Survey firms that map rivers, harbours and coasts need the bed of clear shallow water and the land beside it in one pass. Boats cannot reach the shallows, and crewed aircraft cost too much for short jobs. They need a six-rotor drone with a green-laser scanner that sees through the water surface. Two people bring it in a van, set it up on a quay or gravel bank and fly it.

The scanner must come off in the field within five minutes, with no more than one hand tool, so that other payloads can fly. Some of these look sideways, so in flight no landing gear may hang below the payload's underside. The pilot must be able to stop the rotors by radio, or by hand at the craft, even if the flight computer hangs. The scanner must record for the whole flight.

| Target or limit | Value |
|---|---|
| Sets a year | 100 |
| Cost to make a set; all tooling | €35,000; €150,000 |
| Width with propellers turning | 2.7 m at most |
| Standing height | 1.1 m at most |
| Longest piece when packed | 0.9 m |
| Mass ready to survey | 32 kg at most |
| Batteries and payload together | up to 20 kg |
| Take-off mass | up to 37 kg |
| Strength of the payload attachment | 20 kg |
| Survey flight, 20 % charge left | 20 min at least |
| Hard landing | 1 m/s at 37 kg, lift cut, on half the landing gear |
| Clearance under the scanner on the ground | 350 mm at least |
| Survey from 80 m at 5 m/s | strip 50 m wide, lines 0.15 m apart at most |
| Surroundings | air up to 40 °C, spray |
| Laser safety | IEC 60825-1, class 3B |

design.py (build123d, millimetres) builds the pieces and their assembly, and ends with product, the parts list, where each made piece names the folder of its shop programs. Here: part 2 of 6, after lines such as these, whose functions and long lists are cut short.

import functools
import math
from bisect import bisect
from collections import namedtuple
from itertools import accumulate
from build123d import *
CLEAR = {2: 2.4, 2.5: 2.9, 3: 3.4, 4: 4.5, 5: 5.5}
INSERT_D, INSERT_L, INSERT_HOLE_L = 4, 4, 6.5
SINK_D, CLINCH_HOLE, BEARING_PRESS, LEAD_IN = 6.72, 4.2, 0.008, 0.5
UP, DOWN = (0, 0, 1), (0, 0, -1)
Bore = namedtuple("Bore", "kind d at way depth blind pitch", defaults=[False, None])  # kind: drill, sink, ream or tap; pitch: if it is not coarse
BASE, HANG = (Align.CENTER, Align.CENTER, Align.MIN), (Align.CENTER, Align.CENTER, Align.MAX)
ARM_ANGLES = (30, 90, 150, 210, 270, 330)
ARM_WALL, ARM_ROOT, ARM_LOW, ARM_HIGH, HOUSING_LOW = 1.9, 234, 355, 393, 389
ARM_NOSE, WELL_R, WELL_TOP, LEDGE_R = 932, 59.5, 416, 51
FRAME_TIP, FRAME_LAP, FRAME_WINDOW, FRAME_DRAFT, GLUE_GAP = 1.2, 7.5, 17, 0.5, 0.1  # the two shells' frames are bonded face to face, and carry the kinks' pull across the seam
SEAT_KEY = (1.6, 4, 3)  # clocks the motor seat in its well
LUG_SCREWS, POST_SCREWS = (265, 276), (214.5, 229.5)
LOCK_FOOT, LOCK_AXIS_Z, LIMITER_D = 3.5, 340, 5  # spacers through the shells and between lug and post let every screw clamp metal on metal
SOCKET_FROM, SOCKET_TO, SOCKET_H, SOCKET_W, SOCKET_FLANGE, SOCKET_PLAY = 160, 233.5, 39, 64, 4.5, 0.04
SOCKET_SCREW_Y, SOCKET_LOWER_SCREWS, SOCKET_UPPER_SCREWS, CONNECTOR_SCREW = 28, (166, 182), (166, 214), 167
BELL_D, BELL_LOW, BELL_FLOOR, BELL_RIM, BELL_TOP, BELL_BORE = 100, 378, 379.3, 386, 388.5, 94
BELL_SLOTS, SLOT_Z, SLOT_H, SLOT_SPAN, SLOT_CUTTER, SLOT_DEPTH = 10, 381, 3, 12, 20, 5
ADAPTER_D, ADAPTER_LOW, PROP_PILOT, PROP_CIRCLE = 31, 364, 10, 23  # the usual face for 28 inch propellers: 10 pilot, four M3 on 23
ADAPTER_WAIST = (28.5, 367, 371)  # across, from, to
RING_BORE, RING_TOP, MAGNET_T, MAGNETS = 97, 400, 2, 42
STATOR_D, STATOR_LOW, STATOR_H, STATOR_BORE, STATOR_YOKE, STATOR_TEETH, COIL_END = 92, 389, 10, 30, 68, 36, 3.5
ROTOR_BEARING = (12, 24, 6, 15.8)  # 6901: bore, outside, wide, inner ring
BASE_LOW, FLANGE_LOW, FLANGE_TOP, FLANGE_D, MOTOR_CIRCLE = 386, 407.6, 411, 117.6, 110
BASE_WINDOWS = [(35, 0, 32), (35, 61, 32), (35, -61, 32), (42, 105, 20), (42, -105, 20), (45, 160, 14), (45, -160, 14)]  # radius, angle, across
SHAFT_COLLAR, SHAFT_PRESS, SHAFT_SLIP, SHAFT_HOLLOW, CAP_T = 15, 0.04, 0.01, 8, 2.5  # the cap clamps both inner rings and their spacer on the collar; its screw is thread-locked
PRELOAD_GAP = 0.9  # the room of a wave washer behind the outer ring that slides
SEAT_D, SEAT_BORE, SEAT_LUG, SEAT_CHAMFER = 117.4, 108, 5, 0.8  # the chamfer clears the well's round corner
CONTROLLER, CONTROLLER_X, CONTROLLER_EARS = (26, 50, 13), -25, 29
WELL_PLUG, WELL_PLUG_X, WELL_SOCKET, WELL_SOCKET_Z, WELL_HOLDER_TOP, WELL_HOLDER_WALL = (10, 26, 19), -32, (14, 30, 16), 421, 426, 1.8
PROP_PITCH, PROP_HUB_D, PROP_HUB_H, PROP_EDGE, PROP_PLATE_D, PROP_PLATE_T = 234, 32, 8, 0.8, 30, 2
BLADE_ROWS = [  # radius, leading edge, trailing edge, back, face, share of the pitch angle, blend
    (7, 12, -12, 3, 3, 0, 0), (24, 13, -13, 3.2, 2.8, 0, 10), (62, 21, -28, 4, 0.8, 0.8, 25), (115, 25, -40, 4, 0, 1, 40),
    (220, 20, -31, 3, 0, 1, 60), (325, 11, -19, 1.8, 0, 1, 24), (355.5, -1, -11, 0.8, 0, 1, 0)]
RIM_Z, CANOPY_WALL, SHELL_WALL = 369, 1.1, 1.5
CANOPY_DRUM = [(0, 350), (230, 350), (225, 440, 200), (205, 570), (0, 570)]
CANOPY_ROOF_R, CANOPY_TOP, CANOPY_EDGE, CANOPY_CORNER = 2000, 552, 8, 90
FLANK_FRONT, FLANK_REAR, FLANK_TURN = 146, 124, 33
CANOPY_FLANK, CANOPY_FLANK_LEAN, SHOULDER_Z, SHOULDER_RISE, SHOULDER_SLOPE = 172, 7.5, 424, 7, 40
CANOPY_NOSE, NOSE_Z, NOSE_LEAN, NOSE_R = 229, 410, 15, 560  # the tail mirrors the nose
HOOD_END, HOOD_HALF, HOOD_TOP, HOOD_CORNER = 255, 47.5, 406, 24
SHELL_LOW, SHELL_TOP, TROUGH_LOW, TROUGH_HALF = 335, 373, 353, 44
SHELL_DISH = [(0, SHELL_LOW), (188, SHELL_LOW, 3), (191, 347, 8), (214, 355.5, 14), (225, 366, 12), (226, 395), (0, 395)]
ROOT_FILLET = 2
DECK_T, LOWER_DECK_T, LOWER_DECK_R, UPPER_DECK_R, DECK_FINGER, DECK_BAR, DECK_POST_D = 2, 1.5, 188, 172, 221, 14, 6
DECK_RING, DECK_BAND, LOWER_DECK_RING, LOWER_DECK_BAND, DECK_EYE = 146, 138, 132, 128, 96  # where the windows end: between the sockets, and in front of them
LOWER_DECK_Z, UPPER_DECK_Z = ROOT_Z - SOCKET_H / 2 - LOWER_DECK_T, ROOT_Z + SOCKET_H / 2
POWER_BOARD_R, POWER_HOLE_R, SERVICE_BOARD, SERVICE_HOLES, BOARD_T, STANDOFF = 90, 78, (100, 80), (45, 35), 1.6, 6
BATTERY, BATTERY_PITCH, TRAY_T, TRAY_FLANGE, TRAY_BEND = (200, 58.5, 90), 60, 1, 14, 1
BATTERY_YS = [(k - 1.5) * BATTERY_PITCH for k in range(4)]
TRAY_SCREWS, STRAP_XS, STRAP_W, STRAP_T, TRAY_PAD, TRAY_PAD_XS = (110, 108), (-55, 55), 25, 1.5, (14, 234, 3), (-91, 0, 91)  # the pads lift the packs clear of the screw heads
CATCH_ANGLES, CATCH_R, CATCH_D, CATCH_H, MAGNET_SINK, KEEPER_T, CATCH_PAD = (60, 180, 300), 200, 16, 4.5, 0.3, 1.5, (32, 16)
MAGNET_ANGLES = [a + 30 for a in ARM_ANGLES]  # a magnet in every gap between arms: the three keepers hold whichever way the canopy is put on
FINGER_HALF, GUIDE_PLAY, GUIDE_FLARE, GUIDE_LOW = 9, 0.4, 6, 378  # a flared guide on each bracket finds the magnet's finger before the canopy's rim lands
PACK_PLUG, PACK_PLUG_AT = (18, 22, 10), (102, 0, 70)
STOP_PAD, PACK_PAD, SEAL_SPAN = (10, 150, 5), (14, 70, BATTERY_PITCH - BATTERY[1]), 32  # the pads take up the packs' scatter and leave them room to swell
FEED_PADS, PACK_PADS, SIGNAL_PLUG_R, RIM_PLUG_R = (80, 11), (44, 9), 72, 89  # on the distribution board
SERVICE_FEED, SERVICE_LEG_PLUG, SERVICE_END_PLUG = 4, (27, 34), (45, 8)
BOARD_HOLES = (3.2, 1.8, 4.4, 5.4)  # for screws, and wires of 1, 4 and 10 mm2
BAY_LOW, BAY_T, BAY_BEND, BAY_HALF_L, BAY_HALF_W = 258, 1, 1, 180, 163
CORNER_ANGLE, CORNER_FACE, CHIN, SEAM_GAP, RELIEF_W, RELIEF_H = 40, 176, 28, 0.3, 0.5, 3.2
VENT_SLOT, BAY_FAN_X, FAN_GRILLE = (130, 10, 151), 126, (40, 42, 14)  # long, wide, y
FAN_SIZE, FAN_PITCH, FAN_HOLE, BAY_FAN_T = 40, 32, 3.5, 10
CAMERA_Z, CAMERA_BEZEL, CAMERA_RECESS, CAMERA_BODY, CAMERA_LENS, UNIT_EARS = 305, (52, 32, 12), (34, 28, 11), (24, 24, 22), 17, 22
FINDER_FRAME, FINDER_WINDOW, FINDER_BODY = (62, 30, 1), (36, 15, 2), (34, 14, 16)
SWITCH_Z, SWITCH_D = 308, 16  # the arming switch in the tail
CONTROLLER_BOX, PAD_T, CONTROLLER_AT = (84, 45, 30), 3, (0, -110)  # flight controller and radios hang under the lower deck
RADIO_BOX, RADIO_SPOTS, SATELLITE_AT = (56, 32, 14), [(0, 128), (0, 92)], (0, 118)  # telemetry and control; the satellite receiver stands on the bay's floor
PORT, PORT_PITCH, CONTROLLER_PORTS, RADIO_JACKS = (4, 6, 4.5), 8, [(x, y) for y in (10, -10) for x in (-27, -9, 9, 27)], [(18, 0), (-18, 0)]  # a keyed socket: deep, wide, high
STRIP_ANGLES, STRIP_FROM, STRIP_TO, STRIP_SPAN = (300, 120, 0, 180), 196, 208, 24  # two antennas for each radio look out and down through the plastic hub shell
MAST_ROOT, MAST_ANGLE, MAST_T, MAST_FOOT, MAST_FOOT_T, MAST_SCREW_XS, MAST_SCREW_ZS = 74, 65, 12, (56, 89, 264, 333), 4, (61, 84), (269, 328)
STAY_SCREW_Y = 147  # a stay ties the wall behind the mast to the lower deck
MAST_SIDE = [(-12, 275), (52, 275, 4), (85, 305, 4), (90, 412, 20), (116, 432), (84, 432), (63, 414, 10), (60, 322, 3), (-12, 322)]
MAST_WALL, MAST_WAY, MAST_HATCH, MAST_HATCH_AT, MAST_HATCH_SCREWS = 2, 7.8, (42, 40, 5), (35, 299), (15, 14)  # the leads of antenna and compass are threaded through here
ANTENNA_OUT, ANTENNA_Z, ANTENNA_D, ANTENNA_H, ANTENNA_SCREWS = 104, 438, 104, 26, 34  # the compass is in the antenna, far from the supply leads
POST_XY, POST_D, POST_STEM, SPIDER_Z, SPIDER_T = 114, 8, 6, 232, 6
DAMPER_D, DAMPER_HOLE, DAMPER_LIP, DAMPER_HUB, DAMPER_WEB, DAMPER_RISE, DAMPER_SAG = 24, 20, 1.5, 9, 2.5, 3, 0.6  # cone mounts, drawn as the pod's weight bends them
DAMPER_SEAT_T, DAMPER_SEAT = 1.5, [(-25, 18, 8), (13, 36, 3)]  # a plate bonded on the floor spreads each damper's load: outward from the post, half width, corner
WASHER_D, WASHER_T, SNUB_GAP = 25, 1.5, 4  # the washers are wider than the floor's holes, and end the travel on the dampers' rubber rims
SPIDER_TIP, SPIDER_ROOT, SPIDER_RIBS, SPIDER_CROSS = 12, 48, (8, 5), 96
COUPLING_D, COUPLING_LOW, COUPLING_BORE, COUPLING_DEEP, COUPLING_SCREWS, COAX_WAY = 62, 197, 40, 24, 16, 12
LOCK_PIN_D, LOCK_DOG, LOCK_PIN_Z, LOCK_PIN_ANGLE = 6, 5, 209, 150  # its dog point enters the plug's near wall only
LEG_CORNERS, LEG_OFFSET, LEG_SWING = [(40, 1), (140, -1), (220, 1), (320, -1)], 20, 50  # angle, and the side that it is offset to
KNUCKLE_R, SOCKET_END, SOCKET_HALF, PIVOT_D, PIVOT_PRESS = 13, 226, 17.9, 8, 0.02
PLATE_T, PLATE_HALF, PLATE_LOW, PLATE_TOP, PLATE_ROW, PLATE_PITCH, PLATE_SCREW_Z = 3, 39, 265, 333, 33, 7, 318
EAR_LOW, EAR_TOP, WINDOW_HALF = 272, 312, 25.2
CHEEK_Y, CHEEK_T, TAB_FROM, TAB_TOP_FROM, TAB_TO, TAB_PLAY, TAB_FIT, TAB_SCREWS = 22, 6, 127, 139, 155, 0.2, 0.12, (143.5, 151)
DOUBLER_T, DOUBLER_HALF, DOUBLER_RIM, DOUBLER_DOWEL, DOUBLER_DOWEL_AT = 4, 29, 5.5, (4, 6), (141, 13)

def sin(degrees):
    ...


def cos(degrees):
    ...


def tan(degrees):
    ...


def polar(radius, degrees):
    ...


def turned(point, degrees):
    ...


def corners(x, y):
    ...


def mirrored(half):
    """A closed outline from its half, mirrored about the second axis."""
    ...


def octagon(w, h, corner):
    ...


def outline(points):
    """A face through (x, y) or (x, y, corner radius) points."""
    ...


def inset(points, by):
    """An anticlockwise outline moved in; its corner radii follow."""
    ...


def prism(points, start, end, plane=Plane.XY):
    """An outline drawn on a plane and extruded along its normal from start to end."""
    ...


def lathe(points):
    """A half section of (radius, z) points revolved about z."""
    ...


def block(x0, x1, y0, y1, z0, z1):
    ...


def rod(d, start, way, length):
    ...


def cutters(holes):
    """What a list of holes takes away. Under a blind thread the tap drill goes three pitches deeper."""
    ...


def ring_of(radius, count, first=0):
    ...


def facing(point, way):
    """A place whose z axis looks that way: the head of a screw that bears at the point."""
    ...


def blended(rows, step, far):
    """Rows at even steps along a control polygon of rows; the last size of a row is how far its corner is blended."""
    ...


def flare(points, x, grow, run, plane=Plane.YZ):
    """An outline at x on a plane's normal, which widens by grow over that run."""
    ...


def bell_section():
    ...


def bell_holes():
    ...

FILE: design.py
def make_motor_bell():
    with BuildPart() as bell:
        add(lathe(bell_section()))
        add(sleeve(ADAPTER_WAIST[0], ADAPTER_D + 2, *ADAPTER_WAIST[1:]), mode=Mode.SUBTRACT)
        with BuildSketch(Plane.XY.offset(SLOT_Z)):  # cooling slots, as a slot cutter leaves them
            for k in range(BELL_SLOTS):
                path = Edge.make_circle(BELL_D / 2 - SLOT_DEPTH + SLOT_CUTTER / 2, start_angle=360 * k / BELL_SLOTS - SLOT_SPAN / 2, end_angle=360 * k / BELL_SLOTS + SLOT_SPAN / 2)
                SlotArc(path, SLOT_CUTTER)
        extrude(amount=SLOT_H, mode=Mode.SUBTRACT)
        add(cutters(bell_holes()), mode=Mode.SUBTRACT)
    return bell.part


def base_section():
    """The lower bearing is pressed in and takes the thrust; the upper one slides, on a wave washer."""
    seat, slip, wide, tube = (ROTOR_BEARING[1] - BEARING_PRESS) / 2, ROTOR_BEARING[1] / 2 + 0.01, ROTOR_BEARING[2], STATOR_BORE / 2 - 0.02
    floor, step = FLANGE_TOP - wide - PRELOAD_GAP, STATOR_LOW + STATOR_H
    return [(seat + LEAD_IN, BASE_LOW), (tube - LEAD_IN, BASE_LOW), (tube, BASE_LOW + LEAD_IN), (tube, step), (tube + 2, step), (tube + 2, FLANGE_LOW), (FLANGE_D / 2, FLANGE_LOW), (FLANGE_D / 2, FLANGE_TOP),
            (slip + LEAD_IN, FLANGE_TOP), (slip, FLANGE_TOP - LEAD_IN), (slip, floor), (seat - 1.5, floor), (seat - 1.5, BASE_LOW + wide), (seat, BASE_LOW + wide), (seat, BASE_LOW + LEAD_IN)]


def base_holes():
    t = FLANGE_TOP - FLANGE_LOW
    return [*(Bore("drill", CLEAR[4], (*p, FLANGE_TOP), DOWN, t) for p in ring_of(MOTOR_CIRCLE / 2, 4, 45)),
            *(Bore("tap", 3, (CONTROLLER_X, s * CONTROLLER_EARS, FLANGE_TOP), DOWN, t) for s in (1, -1))]


def make_motor_base():
    with BuildPart() as base:
        add(lathe(base_section()))
        add([*cutters(base_holes()), *(rod(d, (*polar(r, a), FLANGE_LOW), UP, 5) for r, a, d in BASE_WINDOWS)], mode=Mode.SUBTRACT)
    return base.part


def shaft_section():
    r, pilot, top, low = (ROTOR_BEARING[0] - SHAFT_SLIP) / 2, PROP_PILOT / 2 - 0.02, FLANGE_TOP - 0.6, ADAPTER_LOW - PROP_HUB_H + 0.5
    press = (ROTOR_BEARING[0] + SHAFT_PRESS) / 2
    return [(0, low), (pilot - 0.5, low), (pilot, low + 0.5), (pilot, ADAPTER_LOW + 0.5), (press - 0.4, ADAPTER_LOW + 0.5), (press, ADAPTER_LOW + 1.5), (press, BELL_FLOOR), (SHAFT_COLLAR / 2, BELL_FLOOR),
            (SHAFT_COLLAR / 2, BASE_LOW), (r, BASE_LOW), (r, top - 0.5), (r - 0.5, top), (0, top)]


def shaft_holes():
    low, top = shaft_section()[0][1], shaft_section()[-1][1]
    return [Bore("drill", SHAFT_HOLLOW, (0, 0, low), UP, 38, True), Bore("tap", 4, (0, 0, top), DOWN, 9, True)]


def make_rotor_shaft():
    with BuildPart() as shaft:
        add(lathe(shaft_section()))
        add(cutters(shaft_holes()), mode=Mode.SUBTRACT)
    return shaft.part


def spacer_sizes():
    """Bore, and length: that between the inner rings."""
    return ROTOR_BEARING[0] + 0.1, FLANGE_TOP - BASE_LOW - 2 * ROTOR_BEARING[2]


def make_bearing_spacer():
    bore, long = spacer_sizes()
    with BuildPart() as spacer:
        Cylinder(SHAFT_COLLAR / 2, long, align=BASE)
        Hole(bore / 2)
    return spacer.part


def cap_section():
    return [(CLEAR[4] / 2, 0), (SHAFT_COLLAR / 2, 0), (SHAFT_COLLAR / 2, CAP_T - 0.5), (SHAFT_COLLAR / 2 - 0.5, CAP_T), (CLEAR[4] / 2, CAP_T)]


def make_shaft_cap():
    with BuildPart() as cap:
        add(lathe(cap_section()))
    return cap.part


def seat_holes():
    t = WELL_TOP - FLANGE_TOP
    return [Bore("tap", 4, (*p, t), DOWN, t) for p in ring_of(MOTOR_CIRCLE / 2, 4, 45)]


def make_motor_seat():
    with BuildPart() as seat:
        Cylinder(SEAT_D / 2, WELL_TOP - FLANGE_TOP, align=BASE)
        chamfer(seat.edges().sort_by(Axis.Z)[-1], SEAT_CHAMFER)
        with BuildSketch():
            Circle(SEAT_BORE / 2)
            with PolarLocations(MOTOR_CIRCLE / 2, 4, 45):
                Circle(SEAT_LUG, mode=Mode.SUBTRACT)
            with Locations((-SEAT_D / 2, 0)):
                Rectangle(2 * SEAT_KEY[0], SEAT_KEY[1] + 0.4)
        extrude(amount=WELL_TOP - FLANGE_TOP, mode=Mode.SUBTRACT)
        add(cutters(seat_holes()), mode=Mode.SUBTRACT)
    return seat.part


def make_stator_stack():
    with BuildPart() as stack:
        with BuildSketch(Plane.XY.offset(STATOR_LOW)):
            Circle(STATOR_YOKE / 2)
            Circle(STATOR_YOKE / 2 - 3.5, mode=Mode.SUBTRACT)
            Circle(STATOR_BORE / 2 + 2)
            with PolarLocations((STATOR_BORE + STATOR_YOKE) / 4, 6, 30):
                Rectangle((STATOR_YOKE - STATOR_BORE) / 2 - 3, 3)
            with PolarLocations((STATOR_YOKE + STATOR_D) / 4 - 0.5, STATOR_TEETH):
                Rectangle((STATOR_D - STATOR_YOKE) / 2, 3)
            with PolarLocations(STATOR_D / 2 - 0.7, STATOR_TEETH):
                Rectangle(1.2, 6)
            Circle(STATOR_BORE / 2, mode=Mode.SUBTRACT)
        extrude(amount=STATOR_H)
    return stack.part


def make_stator_winding():
    inner, outer, top = STATOR_YOKE / 2 + 0.3, STATOR_D / 2 - 1.5, STATOR_LOW + STATOR_H
    coil = prism([(y, STATOR_LOW + STATOR_H / 2 + z) for y, z in octagon(5.7, STATOR_H + 2 * COIL_END, 1.5)], inner, outer, Plane.YZ) - block(0, 60, -1.5, 1.5, STATOR_LOW, top)
    with BuildPart() as winding:
        add(lathe([(inner - 2, top + 1), (inner + 1, top + 1), (inner + 1, top + 1.8), (inner - 2, top + 1.8)]))  # the leads from coil to coil
        add([Rot(0, 0, 360 * k / STATOR_TEETH) * coil for k in range(STATOR_TEETH)])
    return winding.part


def make_magnet_ring():
    with BuildPart() as ring:
        add(lathe([(RING_BORE / 2, BELL_RIM), (BELL_D / 2, BELL_RIM), (BELL_D / 2, RING_TOP), (RING_BORE / 2, RING_TOP)]))
        with Locations((0, 0, STATOR_LOW)), PolarLocations(RING_BORE / 2 - MAGNET_T / 2 + 0.1, MAGNETS):
            Box(MAGNET_T + 0.2, 5.6, STATOR_H, align=BASE)
    return ring.part


def make_speed_controller():
    with BuildPart() as controller:
        Box(*CONTROLLER[:2], 7, align=BASE)
        Box(10, 2 * CONTROLLER_EARS + 8, 2, align=BASE)
        add([rod(8, (CONTROLLER[0] / 2, y, CONTROLLER[2] - 4), (-1, 0, 0), 10) for y in (-15, -6, 3)])  # capacitors
        with Locations((WELL_PLUG_X - CONTROLLER_X, 0)):
            Box(*WELL_PLUG, align=BASE)
        chamfer(controller.faces().sort_by(Axis.Z)[-1].edges(), 1)
        add([rod(CLEAR[3], (0, s * CONTROLLER_EARS, 0), UP, 2) for s in (1, -1)], mode=Mode.SUBTRACT)
    return controller.part


def make_well_socket():
    """About the rotor's axis. Its mouth looks down, and its flange lies on the holder."""
    (long, wide, _), floor = WELL_PLUG, FLANGE_TOP + WELL_PLUG[2] + 0.5
    mouth = corners(long / 2 + 0.1, wide / 2 + 0.1)
    with BuildPart() as socket:
        with Locations((WELL_PLUG_X, 0, WELL_SOCKET_Z)):
            Box(*WELL_SOCKET, align=BASE)
        with Locations((WELL_PLUG_X, 0, WELL_HOLDER_TOP)):
            Box(WELL_SOCKET[0], WELL_SOCKET[1] + 2 * WELL_HOLDER_WALL, 2, align=BASE)
        add([Pos(WELL_PLUG_X, 0) * shape for shape in (prism(mouth, WELL_SOCKET_Z, floor), flare(mouth, WELL_SOCKET_Z + 1, 1, -1, Plane.XY))], mode=Mode.SUBTRACT)
    return socket.part


def make_socket_holder():
    """About the rotor's axis. Its foot lies on the well's roof, and a lip finds the edge of the opening there."""
    roof, (x, y) = WELL_TOP + ARM_WALL, (size / 2 + GLUE_GAP for size in WELL_SOCKET[:2])
    wall, lip = WELL_HOLDER_WALL, LEDGE_R - GLUE_GAP
    with BuildPart() as holder:
        add(lathe([(0, WELL_SOCKET_Z), (lip - wall, WELL_SOCKET_Z), (lip - wall, WELL_TOP + 0.4), (lip, WELL_TOP + 0.4), (lip, roof), (WELL_R, roof), (WELL_R, WELL_HOLDER_TOP), (0, WELL_HOLDER_TOP)]))
        add(block(-WELL_R - 1, WELL_PLUG_X + x + wall, -y - wall, y + wall, WELL_TOP, WELL_HOLDER_TOP), mode=Mode.INTERSECT)
        add([block(WELL_PLUG_X - x, WELL_PLUG_X + x, -y, y, WELL_TOP, WELL_HOLDER_TOP), block(-WELL_R - 1, WELL_PLUG_X - x - wall, -y, y, roof + wall, WELL_HOLDER_TOP)], mode=Mode.SUBTRACT)
    return holder.part


def blade_stations():
    """Radius, leading and trailing edge, back, face and slope of the chord, along one blade."""
    rows = blended(BLADE_ROWS, 11, lambda a, b: math.hypot(a[0] - b[0], a[2] - b[2]))
    return [(*row[:5], row[5] * PROP_PITCH / (2 * math.pi * max(row[0], 50))) for row in rows]


def propeller_blank(hand):
    """hand 1 lifts when it turns anticlockwise, seen from above."""
    sections = []
    for r, lead, trail, back, face, slope in blade_stations():
        at = lambda share, lift: Vector(r, hand * (y := lead + (trail - lead) * share), y * slope + lift)
        skin = lambda s, t: Edge.make_bezier(at(0, s * PROP_EDGE / 2), at(0.06, s * (PROP_EDGE / 2 + 1.5 * t)), at(0.5, s * (PROP_EDGE / 2 + 1.15 * t)), at(1, s * PROP_EDGE / 2))
        edge = lambda share: Edge.make_line(at(share, PROP_EDGE / 2), at(share, -PROP_EDGE / 2))
        sections.append(Wire([skin(1, back), edge(1), skin(-1, face), edge(0)]))
    blade = Solid.make_loft(sections)
    h, r = PROP_HUB_H / 2, PROP_HUB_D / 2
    return lathe([(0, -h), (r - 0.15, -h), (r, 0), (r - 0.15, h), (0, h)]).fuse(blade, blade.rotate(Axis.Z, 180))


def propeller_holes():
    return [Bore("drill", d, (*p, PROP_HUB_H / 2), DOWN, PROP_HUB_H) for p, d in [((0, 0), PROP_PILOT), *((p, CLEAR[3]) for p in ring_of(PROP_CIRCLE / 2, 4, 45))]]


def propeller(hand):
    with BuildPart() as prop:
        add(propeller_blank(hand))
        add(cutters(propeller_holes()), mode=Mode.SUBTRACT)
    return prop.part


def make_propeller_ccw():
    return propeller(1)


def make_propeller_cw():
    return propeller(-1)


def make_propeller_plate():
    with BuildPart() as plate:
        Cylinder(PROP_PLATE_D / 2, PROP_PLATE_T, align=BASE)
        with PolarLocations(PROP_CIRCLE / 2, 4, 45):
            Hole(CLEAR[3] / 2)
        Hole(3)
    return plate.part


def is_root(edge, inner, outer, low, high):
    """Whether an edge lies where a hood leaves the drum."""
    return all(inner < math.hypot(p.X, p.Y) < outer and p.Z < high for p in (edge @ 0, edge @ 0.5, edge @ 1)) and (edge @ 0.5).Z > low and edge.geom_type != GeomType.LINE


@functools.cache
def canopy_body(wall=0.0, hood_end=HOOD_END):
    """The canopy's outside, or with a wall the face that lies on the forming tool."""
    nose = Pos(CANOPY_NOSE, 0, NOSE_Z) * Rot(0, -NOSE_LEAN, 0) * Pos(-NOSE_R, 0, -200) * Rot(0, 0, 180) * Solid.make_cylinder(NOSE_R - wall, 600)
    with BuildPart() as body:
        add(lathe([(r - wall * (r > 0), z, *[c - wall for c in corner]) for r, z, *corner in CANOPY_DRUM]))
        for s in (1, -1):
            half = lambda x: [(x, CANOPY_FLANK, CANOPY_CORNER), (x + 160, CANOPY_FLANK - 160 * tan(FLANK_TURN)), (x + 160, 400)]
            plan = inset([*half(FLANK_FRONT), *mirrored(half(FLANK_REAR))[3:]], -wall)
            lean = Vector(0, -s * tan(CANOPY_FLANK_LEAN), 1)
            flank = Solid.extrude(Pos(Vector(0, 0, SHOULDER_Z) - lean * 100) * outline([(x, s * y, *r) for x, y, *r in plan]), lean * 300)
            shoulder = Plane((0, s * CANOPY_FLANK, SHOULDER_Z), z_dir=(-tan(SHOULDER_RISE), s * tan(SHOULDER_SLOPE), 1)).offset(-wall)
            add(flank & Location(shoulder) * block(-500, 500, -500, 500, 0, 500), mode=Mode.SUBTRACT)
        for turn in (0, 180):
            add(Rot(0, 0, turn) * nose, mode=Mode.INTERSECT)
        add(Pos(0, 0, CANOPY_TOP - CANOPY_ROOF_R) * Rot(90, 0, 0) * Solid.make_sphere(CANOPY_ROOF_R - wall), mode=Mode.INTERSECT)
        fillet(body.faces().sort_by(Axis.Z)[-1].edges(), CANOPY_EDGE - wall)
        hood = inset(mirrored([(HOOD_HALF + 1, 350), (HOOD_HALF - 2, HOOD_TOP, HOOD_CORNER)]), wall)
        add([Rot(0, 0, a) * prism(hood, 160, hood_end, Plane.YZ) for a in ARM_ANGLES])
        fillet(body.edges().filter_by(lambda e: is_root(e, 220, 232, 352, HOOD_TOP + 1)), ROOT_FILLET + wall)
    return body.part


def make_canopy():
    with BuildPart() as canopy:
        add(canopy_body())
        add(canopy_body(CANOPY_WALL, HOOD_END + 8), mode=Mode.SUBTRACT)
        split(bisect_by=Plane.XY.offset(RIM_Z))
    return canopy.part


@functools.cache
def shell_body(wall=0.0, trough_end=ARM_ROOT - 0.5):
    """The hub shell's outside, or with a wall the face that lies on the forming tool."""
    with BuildPart() as body:
        add(lathe([(0 if p[0] < 5 else p[0], *p[1:]) for p in inset(SHELL_DISH, wall)]))
        trough = inset(mirrored([(TROUGH_HALF - 2, TROUGH_LOW, 9), (TROUGH_HALF + 2, 395)]), wall)
        add([Rot(0, 0, a) * prism(trough, 170, trough_end, Plane.YZ) for a in ARM_ANGLES])
    return body.part


def hub_shell_holes():
    return [Bore("drill", LIMITER_D + 0.2, (*polar(r, a), TROUGH_LOW), UP, SHELL_WALL) for a in ARM_ANGLES for r in POST_SCREWS]


def make_hub_shell():
    with BuildPart() as shell:
        add(shell_body())
        add(shell_body(SHELL_WALL, ARM_ROOT + 8), mode=Mode.SUBTRACT)
        split(bisect_by=Plane.XY.offset(SHELL_TOP), keep=Keep.BOTTOM)
        add(prism(shell_opening(), SHELL_LOW - 1, SHELL_LOW + 4), mode=Mode.SUBTRACT)
        add(cutters(hub_shell_holes()), mode=Mode.SUBTRACT)
    return shell.part


def deck_holes(screws, *more):
    spots = [(*turned((x, s * SOCKET_SCREW_Y), a), CLEAR[4]) for a in ARM_ANGLES for x in screws for s in (1, -1)]
    return [Bore("drill", d, (x, y, DECK_T), DOWN, DECK_T) for x, y, d in [*spots, *more]]


def cheek_screw_spots():
    return [turned((x, side * LEG_OFFSET + s * CHEEK_Y), a) for a, side in LEG_CORNERS for x in TAB_SCREWS for s in (1, -1)]


def doubler_plan(start):
    """In a leg's own axes, round both tabs from that x."""
    return outline([(x, s * DOUBLER_HALF, 4) for x, s in ((start - DOUBLER_RIM, -1), (TAB_TO + DOUBLER_RIM, -1), (TAB_TO + DOUBLER_RIM, 1), (start - DOUBLER_RIM, 1))])


def doubler_slots(start):
    """Middle and size of the two broached slots."""
    return [((start + TAB_TO) / 2, s * CHEEK_Y) for s in (1, -1)], (TAB_TO - start + TAB_FIT, CHEEK_T + 2 * TAB_PLAY)


def doubler_dowel_spots():
    return [(DOUBLER_DOWEL_AT[0], s * DOUBLER_DOWEL_AT[1]) for s in (1, -1)]


def doubler_holes():
    return [Bore("ream", DOUBLER_DOWEL[0] - PIVOT_PRESS, (*p, DOUBLER_T), DOWN, DOUBLER_T) for p in doubler_dowel_spots()]


def doubler(start, window, screws=()):
    """Lies under a deck. window: its middle's x, long and wide."""
    spots, size = doubler_slots(start)
    with BuildPart() as plate:
        with BuildSketch():
            add(doubler_plan(start))
            with Locations(*spots):
                Rectangle(*size, mode=Mode.SUBTRACT)
            with Locations((window[0], 0)):
                RectangleRounded(*window[1:], 4, mode=Mode.SUBTRACT)
        extrude(amount=DOUBLER_T)
        add(cutters([*doubler_holes(), *(Bore("drill", CLEAR[3], (*p, DOUBLER_T), DOWN, DOUBLER_T) for p in screws)]), mode=Mode.SUBTRACT)
    return plate.part


def make_lower_doubler():
    return doubler(TAB_FROM, (141, 28, 16))


def make_upper_doubler():
    """A screw of the battery tray passes it, on the one side or the other."""
    x, y = turned(TRAY_SCREWS, -LEG_CORNERS[0][0])
    return doubler(TAB_TOP_FROM, (143.5, 11, 14), [(x, s * (y - LEG_OFFSET)) for s in (1, -1)])


def deck_dowel_holes(t):
    return [Bore("ream", DOUBLER_DOWEL[0] + 0.02, (*turned((x, y + side * LEG_OFFSET), a), t), DOWN, t) for a, side in LEG_CORNERS for x, y in doubler_dowel_spots()]


def lower_deck_holes():
    return deck_holes(SOCKET_LOWER_SCREWS, *((*p, CLEAR[3]) for p in [*stay_screw_spots(), *ring_of(POWER_HOLE_R, 6), *corners(*SERVICE_HOLES)]))


def upper_deck_holes():
    return deck_holes(SOCKET_UPPER_SCREWS, *((*p, CLEAR[3]) for p in [*ring_of(CONNECTOR_SCREW, 6, ARM_ANGLES[0]), *corners(*TRAY_SCREWS), *ring_of(POWER_HOLE_R, 6), *cheek_screw_spots(), *(polar(CATCH_R, a) for a in MAGNET_ANGLES)]))

def truss_windows(ring, band):
    """Struts run from each post to the nearest screw of two sockets. The window between two sockets, about the post's radius, and that in front of a socket, about the arm's axis."""
    post, screw = Vector(POWER_HOLE_R, 0), Vector(turned((SOCKET_UPPER_SCREWS[0], -SOCKET_SCREW_Y), 30))
    lean = math.degrees(math.atan2(screw.Y, screw.X - post.X))
    apex, inner = post.X + DECK_BAR / 2 / sin(lean), POWER_HOLE_R * cos(30) + DECK_BAR / 2
    half = lambda x: POWER_HOLE_R * sin(30) - DECK_BAR / 2 / cos(lean - 30) - (x - POWER_HOLE_R * cos(30)) * tan(lean - 30)
    return (outline([(apex, 0, 8), *((ring, s * (ring - apex) * tan(lean), 8) for s in (-1, 1))]),
            outline([(inner, -half(inner), 8), (band, -half(band), 8), (band, half(band), 8), (inner, half(inner), 8)]))


def make_lower_deck():
    between, before = truss_windows(LOWER_DECK_RING, LOWER_DECK_BAND)
    with BuildPart() as deck:
        with BuildSketch():
            add(outline([(*turned((LOWER_DECK_R, s * (SOCKET_W / 2 + 2)), a), 6) for a in ARM_ANGLES for s in (-1, 1)]))
            Circle(DECK_EYE / 2, mode=Mode.SUBTRACT)
            add([Rot(0, 0, a + 30) * between for a in ARM_ANGLES], mode=Mode.SUBTRACT)
            add([Rot(0, 0, a) * before for a in ARM_ANGLES if a % 90], mode=Mode.SUBTRACT)  # flight controller and radios hang under the other two
            add([leg_frame(*corner) * doubler_plan(TAB_FROM) for corner in LEG_CORNERS])
            with Locations(*[leg_frame(*corner) * Pos(*p) for corner in LEG_CORNERS for p in doubler_slots(TAB_FROM)[0]]):  # the cheeks' tabs pass here
                Rectangle(TAB_TO - TAB_FROM + 4 * TAB_PLAY, CHEEK_T + 4 * TAB_PLAY, mode=Mode.SUBTRACT)
        extrude(amount=LOWER_DECK_T)
        add(cutters([*lower_deck_holes(), *deck_dowel_holes(LOWER_DECK_T)]), mode=Mode.SUBTRACT)
    return deck.part


def strap_half():
    return tray_floor()[1] + TRAY_BEND + TRAY_T


def make_upper_deck():
    half, (between, before), (inner, outer) = SOCKET_W / 2 + 2, truss_windows(DECK_RING, DECK_BAND), SOCKET_UPPER_SCREWS
    finger = [((CATCH_R - 8, -FINGER_HALF), 10), ((CATCH_R + FINGER_HALF, -FINGER_HALF), 3), ((CATCH_R + FINGER_HALF, FINGER_HALF), 3), ((CATCH_R - 8, FINGER_HALF), 10)]
    rim = []
    for a in ARM_ANGLES:
        rim += [(*turned(p, a), 6) for p in ((UPPER_DECK_R - 3, -half), (DECK_FINGER, -half), (DECK_FINGER, half), (UPPER_DECK_R - 3, half))]
        rim += [(*turned(p, a + 30), r) for p, r in (((UPPER_DECK_R - 2, -18), 6), *finger, ((UPPER_DECK_R - 2, 18), 6))]
    with BuildPart() as deck:
        with BuildSketch():
            add(outline(rim))
            add(outline([(*p, 10) for p in inset(ring_of(POWER_HOLE_R, 6), DECK_BAR / 2)]), mode=Mode.SUBTRACT)
            add([Rot(0, 0, a + 30) * between for a in ARM_ANGLES], mode=Mode.SUBTRACT)  # battery leads and straps pass here
            add([Rot(0, 0, a) * before for a in ARM_ANGLES], mode=Mode.SUBTRACT)
            with PolarLocations((inner + outer) / 2 + 4, 6, ARM_ANGLES[0]):
                RectangleRounded(outer - inner - 12, 2 * SOCKET_SCREW_Y - 16, 8, mode=Mode.SUBTRACT)
            add([leg_frame(*corner) * doubler_plan(TAB_TOP_FROM) for corner in LEG_CORNERS])
        extrude(amount=DECK_T)
        add(cutters([*upper_deck_holes(), *deck_dowel_holes(DECK_T)]), mode=Mode.SUBTRACT)
    return deck.part


def deck_post_length():
    """From the distribution board to the upper deck."""
    return SOCKET_H - STANDOFF - BOARD_T


def deck_post_holes():
    return [Bore("tap", 3, (0, 0, 0), UP, 8, True), Bore("tap", 3, (0, 0, deck_post_length()), DOWN, 8, True)]


def make_deck_post():
    with BuildPart() as post:
        Cylinder(DECK_POST_D / 2, deck_post_length(), align=BASE)
        add(cutters(deck_post_holes()), mode=Mode.SUBTRACT)
    return post.part


def tray_floor():
    """Half length and half width to where the bends start, and the half length of the four stops."""
    room = STOP_PAD[2] - TRAY_BEND
    return BATTERY[0] / 2 + room, BATTERY_YS[-1] + BATTERY[1] / 2 + room, STOP_PAD[1] / 2 + 3


def tray_flat():
    """The tray's floor: ears at the corners, reliefs beside the end stops, and lightening windows."""
    x, y, stop = tray_floor()
    ear = TRAY_SCREWS[0] + 7
    quarter = [(x, stop), (x - 2, stop), (x - 2, TRAY_SCREWS[1] - 8), (ear, TRAY_SCREWS[1] - 8, 3), (ear, y - 7, 3), (stop, y - 7), (stop, y)]
    with BuildSketch() as floor:
        add(outline(mirrored([*((p[0], -p[1], *p[2:]) for p in reversed(quarter)), *quarter])))
        with GridLocations(92, 60, 2, 4):
            RectangleRounded(76, 34, 10, mode=Mode.SUBTRACT)
        with PolarLocations(POWER_HOLE_R, 6):  # clear of the posts' screws
            Circle(3.5, mode=Mode.SUBTRACT)
        with Locations(*corners(*TRAY_SCREWS)):
            Circle(CLEAR[3] / 2, mode=Mode.SUBTRACT)
    return floor.sketch


def flange(start, high, t, bend, half, plane):
    """A sheet's edge bent up square at start, drawn on a plane whose first axis points outward."""
    outer = start + bend + t
    turn = outline([(start - 1, 0), (outer, 0, bend + t), (outer, high), (outer - t, high), (outer - t, t, bend), (start - 1, t)])
    return Solid.extrude(plane.offset(-half) * turn, plane.z_dir * 2 * half)


def make_battery_tray():
    x, y, stop = tray_floor()
    with BuildPart() as tray:
        extrude(tray_flat(), amount=TRAY_T, dir=UP)
        for turn in (0, 180):
            add(Rot(0, 0, turn) * flange(x, TRAY_FLANGE, TRAY_T, TRAY_BEND, stop, Plane.XZ))
            add(Rot(0, 0, turn) * flange(y, TRAY_FLANGE, TRAY_T, TRAY_BEND, stop, Plane.YZ))
    return tray.part


def make_flight_battery():
    with BuildPart() as pack:
        Box(*BATTERY, align=BASE)
        fillet(pack.edges().filter_by(Axis.X), 4)
        with Locations((BATTERY[0] / 2 + 4, 0, BATTERY[2] - 20)):  # the cap with the socket
            Box(8, 36, 20)
        add(Pos(PACK_PLUG_AT) * block(0, PACK_PLUG[0], -PACK_PLUG[1] / 2 + 0.02, PACK_PLUG[1] / 2 - 0.02, -PACK_PLUG[2] / 2 + 0.02, PACK_PLUG[2] / 2 - 0.02), mode=Mode.SUBTRACT)
    return pack.part


def make_battery_plug():
    with BuildPart() as plug:
        Box(*PACK_PLUG, align=(Align.MIN, Align.CENTER, Align.CENTER))
        with Locations((PACK_PLUG[0] - 5, 0)):  # the grip
            Box(10, PACK_PLUG[1] + 2, PACK_PLUG[2] + 2)
    return plug.part


def make_battery_strap():
    top, half, pack = UPPER_DECK_Z + DECK_T + TRAY_T + TRAY_PAD[2] + BATTERY[2], strap_half(), BATTERY_YS[-1] + BATTERY[1] / 2
    inside = mirrored([(half, UPPER_DECK_Z, 0.4), (half, UPPER_DECK_Z + DECK_T + TRAY_FLANGE), (pack, top, 4)])
    with BuildPart() as strap:
        add(prism(inset(inside, -STRAP_T), -STRAP_W / 2, STRAP_W / 2, Plane.YZ))
        add(prism(inside, -STRAP_W, STRAP_W, Plane.YZ), mode=Mode.SUBTRACT)
    return strap.part


def drum_radius(z):
    """The canopy's inside near its rim."""
    a, b = CANOPY_DRUM[1:3]
    return a[0] + (b[0] - a[0]) * (z - a[1]) / (b[1] - a[1]) - CANOPY_WALL


def keeper_z():
    return UPPER_DECK_Z + DECK_T + CATCH_H


def make_canopy_bracket():
    """Bonded in the canopy while it stands on the hub. Its cup holds a keeper and drops over a magnet."""
    floor, r, (wide, high) = keeper_z() + KEEPER_T, CATCH_D / 2 + 0.4, CATCH_PAD
    low, top = floor - 4.5, floor + 2
    drum = lambda inside: lathe([(0, GUIDE_LOW), (drum_radius(GUIDE_LOW) - inside, GUIDE_LOW), (drum_radius(top) - inside, top), (0, top)])
    rim = lambda half, z: Wire.make_polygon([(CATCH_R + x, y, z) for x, y in corners(half, half)])
    guide = lambda wall, end: Solid.make_loft([rim(FINGER_HALF + GUIDE_PLAY + wall + grow, z) for grow, z in ((GUIDE_FLARE, GUIDE_LOW), (0, UPPER_DECK_Z - 3), (0, end))], ruled=True)
    with BuildPart() as bracket:
        add(block(CATCH_R, 235, -wide / 2, wide / 2, top - high, top) - drum(2.1))
        add([block(CATCH_R, 235, -r - 2, r + 2, low, top), rod(2 * r + 4, (CATCH_R, 0, low), UP, top - low)])
        add(guide(1.8, low + 2) - guide(0, low + 3) - block(0, CATCH_R, -30, 30, 0, top))
        add(drum(0.1), mode=Mode.INTERSECT)
        add(Pos(CATCH_R, 0) * lathe([(0, low), (r + 0.8, low), (r, low + 1.5), (r, floor), (0, floor)]), mode=Mode.SUBTRACT)
    return bracket.part


def make_canopy_magnet():
    with BuildPart() as magnet:
        Cylinder(CATCH_D / 2, CATCH_H, align=BASE)
        add([*cutters([Bore("sink", CLEAR[3], (0, 0, CATCH_H - MAGNET_SINK), DOWN, CATCH_H)]), rod(SINK_D, (0, 0, CATCH_H), DOWN, MAGNET_SINK)], mode=Mode.SUBTRACT)
    return magnet.part


def make_edge_seal():
    low, inner = RIM_Z + 0.3, SHELL_DISH[4][0] + 0.2
    with BuildPart() as seal:
        with BuildSketch(Plane.XZ.rotated((0, 0, -SEAL_SPAN / 2))):
            add(outline([(inner, low), (drum_radius(low), low), (drum_radius(SHELL_TOP), SHELL_TOP), (inner, SHELL_TOP)]))
        revolve(revolution_arc=SEAL_SPAN)
    return seal.part


def bare_board(shape, *holes):
    with BuildPart() as board:
        extrude(shape, amount=BOARD_T, dir=UP)
        add([rod(d, (*p, 0), UP, BOARD_T) for d, spots in zip(BOARD_HOLES, holes) for p in spots], mode=Mode.SUBTRACT)
    return board.part


def power_board_outline():
    return ring_of(POWER_BOARD_R / cos(30), 6)


def make_distribution_board():
    feeds = [turned((FEED_PADS[0], s * FEED_PADS[1]), a) for a in ARM_ANGLES for s in (1, -1)]
    return bare_board(outline(power_board_outline()), ring_of(POWER_HOLE_R, 6), ring_of(SERVICE_FEED, 2, 90), feeds, corners(*PACK_PADS))


def make_service_board():
    return bare_board(outline(corners(SERVICE_BOARD[0] / 2, SERVICE_BOARD[1] / 2)), corners(*SERVICE_HOLES), ring_of(SERVICE_FEED, 2, 90))


def bay_plan():
    side = (CORNER_FACE - BAY_HALF_W * sin(CORNER_ANGLE)) / cos(CORNER_ANGLE)
    nose = (CORNER_FACE - BAY_HALF_L * cos(CORNER_ANGLE)) / sin(CORNER_ANGLE)
    return mirrored([(side, -BAY_HALF_W), (BAY_HALF_L, -nose), (BAY_HALF_L, nose), (side, BAY_HALF_W)])


def shell_opening():
    return [(x, y, 10) for x, y in inset(bay_plan(), 5)]


def bay_floor():
    """The floor to where its bends start, anticlockwise from the chin."""
    plan, x = inset(bay_plan(), BAY_T + BAY_BEND), BAY_HALF_L - CHIN - chin_setback()
    y = bay_half_width(x, BAY_T + BAY_BEND)
    return [(x, y), *plan[3:], plan[0], (x, -y)]


def bay_half_width(x, inside):
    return (CORNER_FACE - inside - x * cos(CORNER_ANGLE)) / sin(CORNER_ANGLE)


def chin_setback():
    return (BAY_T + BAY_BEND) * tan(22.5)


def bay_walls():
    """For each wall: a plane on the floor's edge, x along it and z outward, and the edge's half length."""
    floor = [Vector(*p, BAY_LOW) for p in bay_floor()]
    return [(Plane((a + b) / 2, b - a, (b - a).cross(Vector(UP))), (b - a).length / 2) for a, b in zip(floor, floor[1:])]


def chin_sheet():
    """Chin and nose: one flange, bent twice, that narrows between the front corners."""
    radius, slope = BAY_T + BAY_BEND, CHIN * sin(45) - chin_setback()
    side = [(BAY_HALF_L - CHIN - 5, BAY_LOW), (BAY_HALF_L - CHIN, BAY_LOW, radius), (BAY_HALF_L, BAY_LOW + CHIN, radius), (BAY_HALF_L, SHELL_LOW)]
    inner = inset([(0, BAY_LOW), *side[1:3], (BAY_HALF_L, 400)], BAY_T)[1:3]
    wide, narrow = (bay_half_width(x, BAY_T + SEAM_GAP) for x in (BAY_HALF_L - CHIN + 1, BAY_HALF_L))
    strip = prism([*side, (BAY_HALF_L - BAY_T, SHELL_LOW), *inner[::-1], (side[0][0], BAY_LOW + BAY_T)], -wide, wide, Plane.XZ)
    return strip & prism(mirrored([(wide, -60), (wide, -slope), (narrow, slope), (narrow, 80)]), -60, 5, chin_plane())


def leg_frame(angle, side):
    """Where a leg's own axes lie: x outward from its corner of the bay."""
    return Rot(0, 0, angle) * Pos(0, side * LEG_OFFSET)


def chin_plane():
    return Plane((BAY_HALF_L - CHIN / 2, 0, BAY_LOW + CHIN / 2), (0, 1, 0), (1, 0, -1))


def camera_plane():
    return Plane((BAY_HALF_L, 0, CAMERA_Z), (0, 1, 0), (1, 0, 0))


def mast_frame():
    return Pos(MAST_ROOT, BAY_HALF_W) * Rot(0, 0, MAST_ANGLE)


def mast_screw_spots():
    """On the bay's outside, looking outward: two over clinch nuts, then two over the stay."""
    return [facing((x, BAY_HALF_W, z), (0, 1, 0)) for z in MAST_SCREW_ZS for x in MAST_SCREW_XS]


def stay_screw_spots():
    return [(x, STAY_SCREW_Y) for x in MAST_SCREW_XS]


def bay_nut_spots():
    """On the bay's outside, looking outward: four for each leg plate, then two each for camera, range finder and mast."""
    plates = [leg_frame(*corner) * facing((CORNER_FACE, y, z), (1, 0, 0)) for corner in LEG_CORNERS for y, z in plate_screw_spots()]
    sensors = [Location(plane) * Pos(s * UNIT_EARS, 0) for plane in (camera_plane(), chin_plane()) for s in (1, -1)]
    return [*plates, *sensors, *mast_screw_spots()[:2]]


def bay_fan_spots():
    return [(BAY_FAN_X + x, y) for x, y in corners(FAN_PITCH / 2, FAN_PITCH / 2)]


def make_bay():
    high, wing = SHELL_LOW - BAY_LOW, math.dist(bay_floor()[0], inset(bay_plan(), BAY_T + BAY_BEND)[2])
    with BuildPart() as bay:
        with BuildSketch(Plane.XY.offset(BAY_LOW)):
            add(outline(bay_floor()))
            with Locations((BAY_FAN_X, 0)):  # the fan's grille
                add(outline(octagon(*FAN_GRILLE)), mode=Mode.SUBTRACT)
                Rectangle(50, 2.4, rotation=45)
                Rectangle(50, 2.4, rotation=-45)
                Circle(7)
            with Locations(*bay_fan_spots()):
                Circle(CLEAR[3] / 2, mode=Mode.SUBTRACT)
            with Locations((0, VENT_SLOT[2]), (0, -VENT_SLOT[2])):
                RectangleRounded(*VENT_SLOT[:2], 1, mode=Mode.SUBTRACT)
            with Locations(*corners(POST_XY, POST_XY)):
                Circle(DAMPER_HOLE / 2, mode=Mode.SUBTRACT)
            Circle(COAX_WAY / 2, mode=Mode.SUBTRACT)
        extrude(amount=BAY_T)
        add(chin_sheet())
        for k, (edge, half) in enumerate(bay_walls()):
            end = lambda winged: [(half + 5, RELIEF_H), (half + wing + 0.6, CHIN), (half + wing + 0.6, high)] if winged else [(half + 0.15, RELIEF_H), (half + 0.15, high)]
            add(flange(0, RELIEF_H, BAY_T, BAY_BEND, half - RELIEF_W, Plane(edge.origin, edge.z_dir, -edge.x_dir)))
            add(prism([*end(k == 6), *((-u, w) for u, w in reversed(end(k == 0)))], BAY_BEND, BAY_BEND + BAY_T, edge))
        add([leg_frame(*corner) * block(CORNER_FACE - 2, CORNER_FACE + 1, -WINDOW_HALF - 0.3, WINDOW_HALF + 0.3, EAR_LOW - 0.5, SHELL_LOW) for corner in LEG_CORNERS], mode=Mode.SUBTRACT)
        with Locations(*bay_nut_spots()):
            Cylinder(CLINCH_HOLE / 2, 3, mode=Mode.SUBTRACT)
        with Locations(*mast_screw_spots()[2:]):
            Cylinder(CLEAR[3] / 2, 3, mode=Mode.SUBTRACT)
        with BuildSketch(camera_plane()) as camera:
            Rectangle(CAMERA_BODY[0] + 0.6, CAMERA_BODY[1] + 0.6)
        with BuildSketch(chin_plane()) as finder:
            Rectangle(FINDER_BODY[0] + 0.6, FINDER_BODY[1] + 0.6)
        for window in (camera, finder):
            extrude(window.sketch, amount=-2, mode=Mode.SUBTRACT)
        add([rod(SWITCH_D + 0.2, (-BAY_HALF_L - 1, 0, SWITCH_Z), (1, 0, 0), 3), rod(MAST_WAY + 3, (MAST_ROOT, BAY_HALF_W - 2, 300), (0, 1, 0), 3)], mode=Mode.SUBTRACT)
    return bay.part


def hatch_plane():
    """On the mast's forward side, looking out."""
    return Plane(mast_frame() * Location(Plane.XZ) * Pos(*MAST_HATCH_AT, MAST_T / 2))


def hatch_screw_spots():
    return [Location(hatch_plane()) * Pos(*p) for p in corners(*MAST_HATCH_SCREWS)]


def make_mast_cover():
    long, high, corner = MAST_HATCH
    with BuildPart() as cover:
        with BuildSketch():
            RectangleRounded(long - 0.5, high - 0.5, corner - 0.25)
            with Locations(*corners(*MAST_HATCH_SCREWS)):
                Circle(CLEAR[3] / 2, mode=Mode.SUBTRACT)
        extrude(amount=-MAST_WALL)
    return cover.part


def make_antenna_mast():
    x0, x1, z0, z1 = MAST_FOOT
    hollow = [(u, z) for u, z, *_ in inset([(u, z) for u, z, *_ in MAST_SIDE], MAST_WALL)]
    dish = Pos(ANTENNA_OUT, 0) * lathe([(0, ANTENNA_Z - 14), (16, ANTENNA_Z - 14), (27, ANTENNA_Z - 4), (42, ANTENNA_Z - 4), (44, ANTENNA_Z), (0, ANTENNA_Z)])
    with BuildPart() as mast:
        add([mast_frame() * prism(MAST_SIDE, -MAST_T / 2, MAST_T / 2, Plane.XZ), mast_frame() * dish, block(x0, x1, BAY_HALF_W, BAY_HALF_W + MAST_FOOT_T, z0, z1)])
        add([mast_frame() * prism(hollow, MAST_WALL - MAST_T / 2, MAST_T / 2 - MAST_WALL, Plane.XZ), mast_frame() * rod(MAST_WAY, (ANTENNA_OUT, 0, ANTENNA_Z), DOWN, 12)], mode=Mode.SUBTRACT)
        split(bisect_by=Plane((0, BAY_HALF_W, 0), z_dir=(0, 1, 0)))
        with BuildSketch(hatch_plane()):
            RectangleRounded(*MAST_HATCH)
        extrude(amount=-MAST_WALL - 0.5, mode=Mode.SUBTRACT)
        add([spot * rod(2 * INSERT_D, (0, 0, -MAST_WALL), DOWN, MAST_T - MAST_WALL - 1) for spot in hatch_screw_spots()])
        add([spot * rod(INSERT_D, (0, 0, -MAST_WALL), DOWN, INSERT_HOLE_L) for spot in hatch_screw_spots()], mode=Mode.SUBTRACT)
        add([spot * rod(CLEAR[3], (0, 0, 0), UP, MAST_FOOT_T) for spot in mast_screw_spots()], mode=Mode.SUBTRACT)
        add([mast_frame() * rod(CLEAR[3], (ANTENNA_OUT, s * ANTENNA_SCREWS, ANTENNA_Z), DOWN, 5) for s in (1, -1)], mode=Mode.SUBTRACT)
    return mast.part


def make_mast_stay():
    wall, z = BAY_HALF_W - BAY_T, MAST_SCREW_ZS[1]
    side = [(wall, z - 5), (wall, z + 5), (wall - 5.5, z + 5), (wall - 5.5, LOWER_DECK_Z), (STAY_SCREW_Y - 5, LOWER_DECK_Z), (STAY_SCREW_Y - 5, LOWER_DECK_Z - 8, 2), (wall - 12, z + 5), (wall - 9, z - 5, 2)]
    with BuildPart() as stay:
        add(prism(side, *MAST_FOOT[:2], Plane.YZ))
        add([*(rod(INSERT_D, (x, wall, z), (0, -1, 0), INSERT_HOLE_L) for x in MAST_SCREW_XS), *(rod(INSERT_D, (*p, LOWER_DECK_Z), DOWN, INSERT_HOLE_L) for p in stay_screw_spots())], mode=Mode.SUBTRACT)
    return stay.part


def make_antenna():
    with BuildPart() as antenna:
        add(lathe([(0, 0), (ANTENNA_D / 2 - 7, 0), (ANTENNA_D / 2, 7), (ANTENNA_D / 2 - 1, ANTENNA_H - 4, 3), (ANTENNA_D / 2 - 16, ANTENNA_H), (0, ANTENNA_H)]))
        add([rod(3, (0, s * ANTENNA_SCREWS, 0), UP, 7) for s in (1, -1)], mode=Mode.SUBTRACT)
    return antenna.part


def panel_unit(size, bezel, recess, optics):
    """A small sensor let into a wall, whose outside is z = 0. bezel and recess: long, wide, corner radius."""
    with BuildPart() as unit:
        Box(*size, align=HANG)
        with BuildSketch():
            RectangleRounded(*bezel)
            with Locations((UNIT_EARS, 0), (-UNIT_EARS, 0)):
                Circle(CLEAR[3] / 2, mode=Mode.SUBTRACT)
        extrude(amount=PLATE_T)
        with BuildSketch(Plane.XY.offset(PLATE_T)):
            RectangleRounded(*recess)
        extrude(amount=0.6 - PLATE_T, mode=Mode.SUBTRACT)
        add(optics)
    return unit.part


def make_pilot_camera():
    return panel_unit(CAMERA_BODY, CAMERA_BEZEL, CAMERA_RECESS, lathe([(0, 0), (CAMERA_LENS / 2, 0), (CAMERA_LENS / 2, 2.6), (6, 2.6), (5.5, 1.6), (0, 2.4)]))


def make_range_finder():
    return panel_unit(FINDER_BODY, FINDER_FRAME, FINDER_WINDOW, [rod(11, (s * 8, 0, 0), UP, 2.2) for s in (1, -1)])


def end_ports(size, count, end=1):
    """The floors of a row of sockets across one end of a cased module."""
    return [(end * (size[0] / 2 - PORT[0]), (k - (count - 1) / 2) * PORT_PITCH, size[2] / 2) for k in range(count)]


def top_ports(size, spots):
    return [(*p, size[2] - PORT[0]) for p in spots]


def boxed_unit(size, near=0, far=0, top=()):
    """A cased module on z = 0, with a keyed socket for each of its leads: in its two ends and in its top."""
    deep, wide, high = PORT
    with BuildPart() as unit:
        Box(*size, align=BASE)
        fillet(unit.edges().filter_by(Axis.Z), 3)
        add([block(x, math.copysign(size[0], x), y - wide / 2, y + wide / 2, z - high / 2, z + high / 2) for x, y, z in (*end_ports(size, near), *end_ports(size, far, -1))]
            + [block(x - high / 2, x + high / 2, y - wide / 2, y + wide / 2, z, z + deep) for x, y, z in top_ports(size, top)], mode=Mode.SUBTRACT)
    return unit.part


def make_flight_controller():
    return boxed_unit(CONTROLLER_BOX, top=CONTROLLER_PORTS)


def make_radio():
    return boxed_unit(RADIO_BOX, 3, top=RADIO_JACKS)


def shell_slope(r):
    """The height of the hub shell's inside, on the slope over its foot."""
    a, b = inset(SHELL_DISH, SHELL_WALL)[2:4]
    return a[1] + (b[1] - a[1]) * (r - a[0]) / (b[0] - a[0])


def make_radio_antenna():
    with BuildPart() as strip:
        with BuildSketch(Plane.XZ.rotated((0, 0, -STRIP_SPAN / 2))):
            add(outline([(r, shell_slope(r) + up) for r, up in ((STRIP_FROM, 0), (STRIP_TO, 0), (STRIP_TO, 1), (STRIP_FROM, 1))]))
        revolve(revolution_arc=STRIP_SPAN)
    return strip.part


def foam_pad(long, wide, t):
    with BuildPart() as pad:
        Box(long, wide, t, align=BASE)
    return pad.part


def spider_holes():
    return [*(Bore("drill", CLEAR[4], (*p, SPIDER_T), DOWN, SPIDER_T) for p in [*corners(POST_XY, POST_XY), *corners(COUPLING_SCREWS, COUPLING_SCREWS)]), Bore("drill", COAX_WAY, (0, 0, SPIDER_T), DOWN, SPIDER_T)]


def make_spider():
    reach, root = POST_XY * math.sqrt(2), SPIDER_ROOT / math.sqrt(2)
    edge = lambda x: root + (SPIDER_TIP - root) * (x - root) / (reach + 10 - root)
    bays = [[(x0, rib / 2, 3.2), (x1, rib / 2, 3.2), (x1, edge(x1) - rib, 3.2), (x0, edge(x0) - rib, 3.2)] for (x0, x1), rib in zip(((42, SPIDER_CROSS - 2.5), (SPIDER_CROSS + 2.5, reach - 22)), SPIDER_RIBS)]
    with BuildPart() as spider:
        with BuildSketch():
            add(outline([(*turned(p[:2], 45 + 90 * k), p[2]) for k in range(4) for p in ((reach + 10, -SPIDER_TIP, 8), (reach + 10, SPIDER_TIP, 8), (root, root, 16))]))
            add([outline([(*turned((x, s * y), 45 + 90 * k), r) for x, y, r in bay]) for k in range(4) for s in (1, -1) for bay in bays], mode=Mode.SUBTRACT)
        extrude(amount=SPIDER_T)
        add(cutters(spider_holes()), mode=Mode.SUBTRACT)
    return spider.part


def damper_heights():
    return BAY_LOW - 4, BAY_LOW + BAY_T + DAMPER_SEAT_T + DAMPER_LIP + SNUB_GAP


def post_section():
    (under, over), low = damper_heights(), SPIDER_Z + SPIDER_T
    return [(0, low), (POST_D / 2, low), (POST_D / 2, under), (POST_STEM / 2, under), (POST_STEM / 2, over - 0.3), (POST_STEM / 2 - 0.3, over), (0, over)]


def mount_post_holes():
    return [Bore("tap", 4, (0, 0, damper_heights()[1]), DOWN, damper_heights()[1] - SPIDER_Z - SPIDER_T)]


def make_mount_post():
    with BuildPart() as post:
        add(lathe(post_section()))
        add(cutters(mount_post_holes()), mode=Mode.SUBTRACT)
    return post.part


def make_damper_seat():
    with BuildPart() as plate:
        with BuildSketch():
            add(outline([*((x, -y, r) for x, y, r in DAMPER_SEAT), *DAMPER_SEAT[::-1]]))
            Circle(DAMPER_HOLE / 2, mode=Mode.SUBTRACT)
        extrude(amount=DAMPER_SEAT_T)
    return plate.part


def make_damper():
    """Its rim grips the bay's floor and the seat, its hub the post's stem; the conical web between them is the spring."""
    (under, over), top, rim, hub = damper_heights(), BAY_LOW + BAY_T + DAMPER_SEAT_T, DAMPER_HOLE / 2 - 1, DAMPER_HUB / 2
    web = lambda r, side: (r, (BAY_LOW + top + side * DAMPER_WEB) / 2 + (DAMPER_RISE - DAMPER_SAG) * (r == hub))
    with BuildPart() as ring:
        add(lathe([(POST_STEM / 2, under), (hub, under), web(hub, -1), web(rim, -1), (rim, BAY_LOW - DAMPER_LIP), (DAMPER_D / 2 - 1, BAY_LOW - DAMPER_LIP), (DAMPER_D / 2, BAY_LOW), (DAMPER_HOLE / 2, BAY_LOW),
                   (DAMPER_HOLE / 2, top), (DAMPER_D / 2, top), (DAMPER_D / 2, top + DAMPER_LIP), (rim, top + DAMPER_LIP), web(rim, 1), web(hub, 1), (hub, over), (POST_STEM / 2, over)]))
    return ring.part


def coupling_section():
    r, bore, top = COUPLING_D / 2, COUPLING_BORE / 2, COUPLING_LOW + COUPLING_DEEP
    return [(bore + 1, COUPLING_LOW), (r - 1, COUPLING_LOW), (r, COUPLING_LOW + 1), (r, SPIDER_Z), (COAX_WAY / 2, SPIDER_Z), (COAX_WAY / 2, top), (bore, top), (bore, COUPLING_LOW + 1)]


def radial_hole(kind, d, across, angle, depth, z=LOCK_PIN_Z):
    return Bore(kind, d, (*polar(across / 2, angle), z), (*polar(-1, angle), 0), depth)
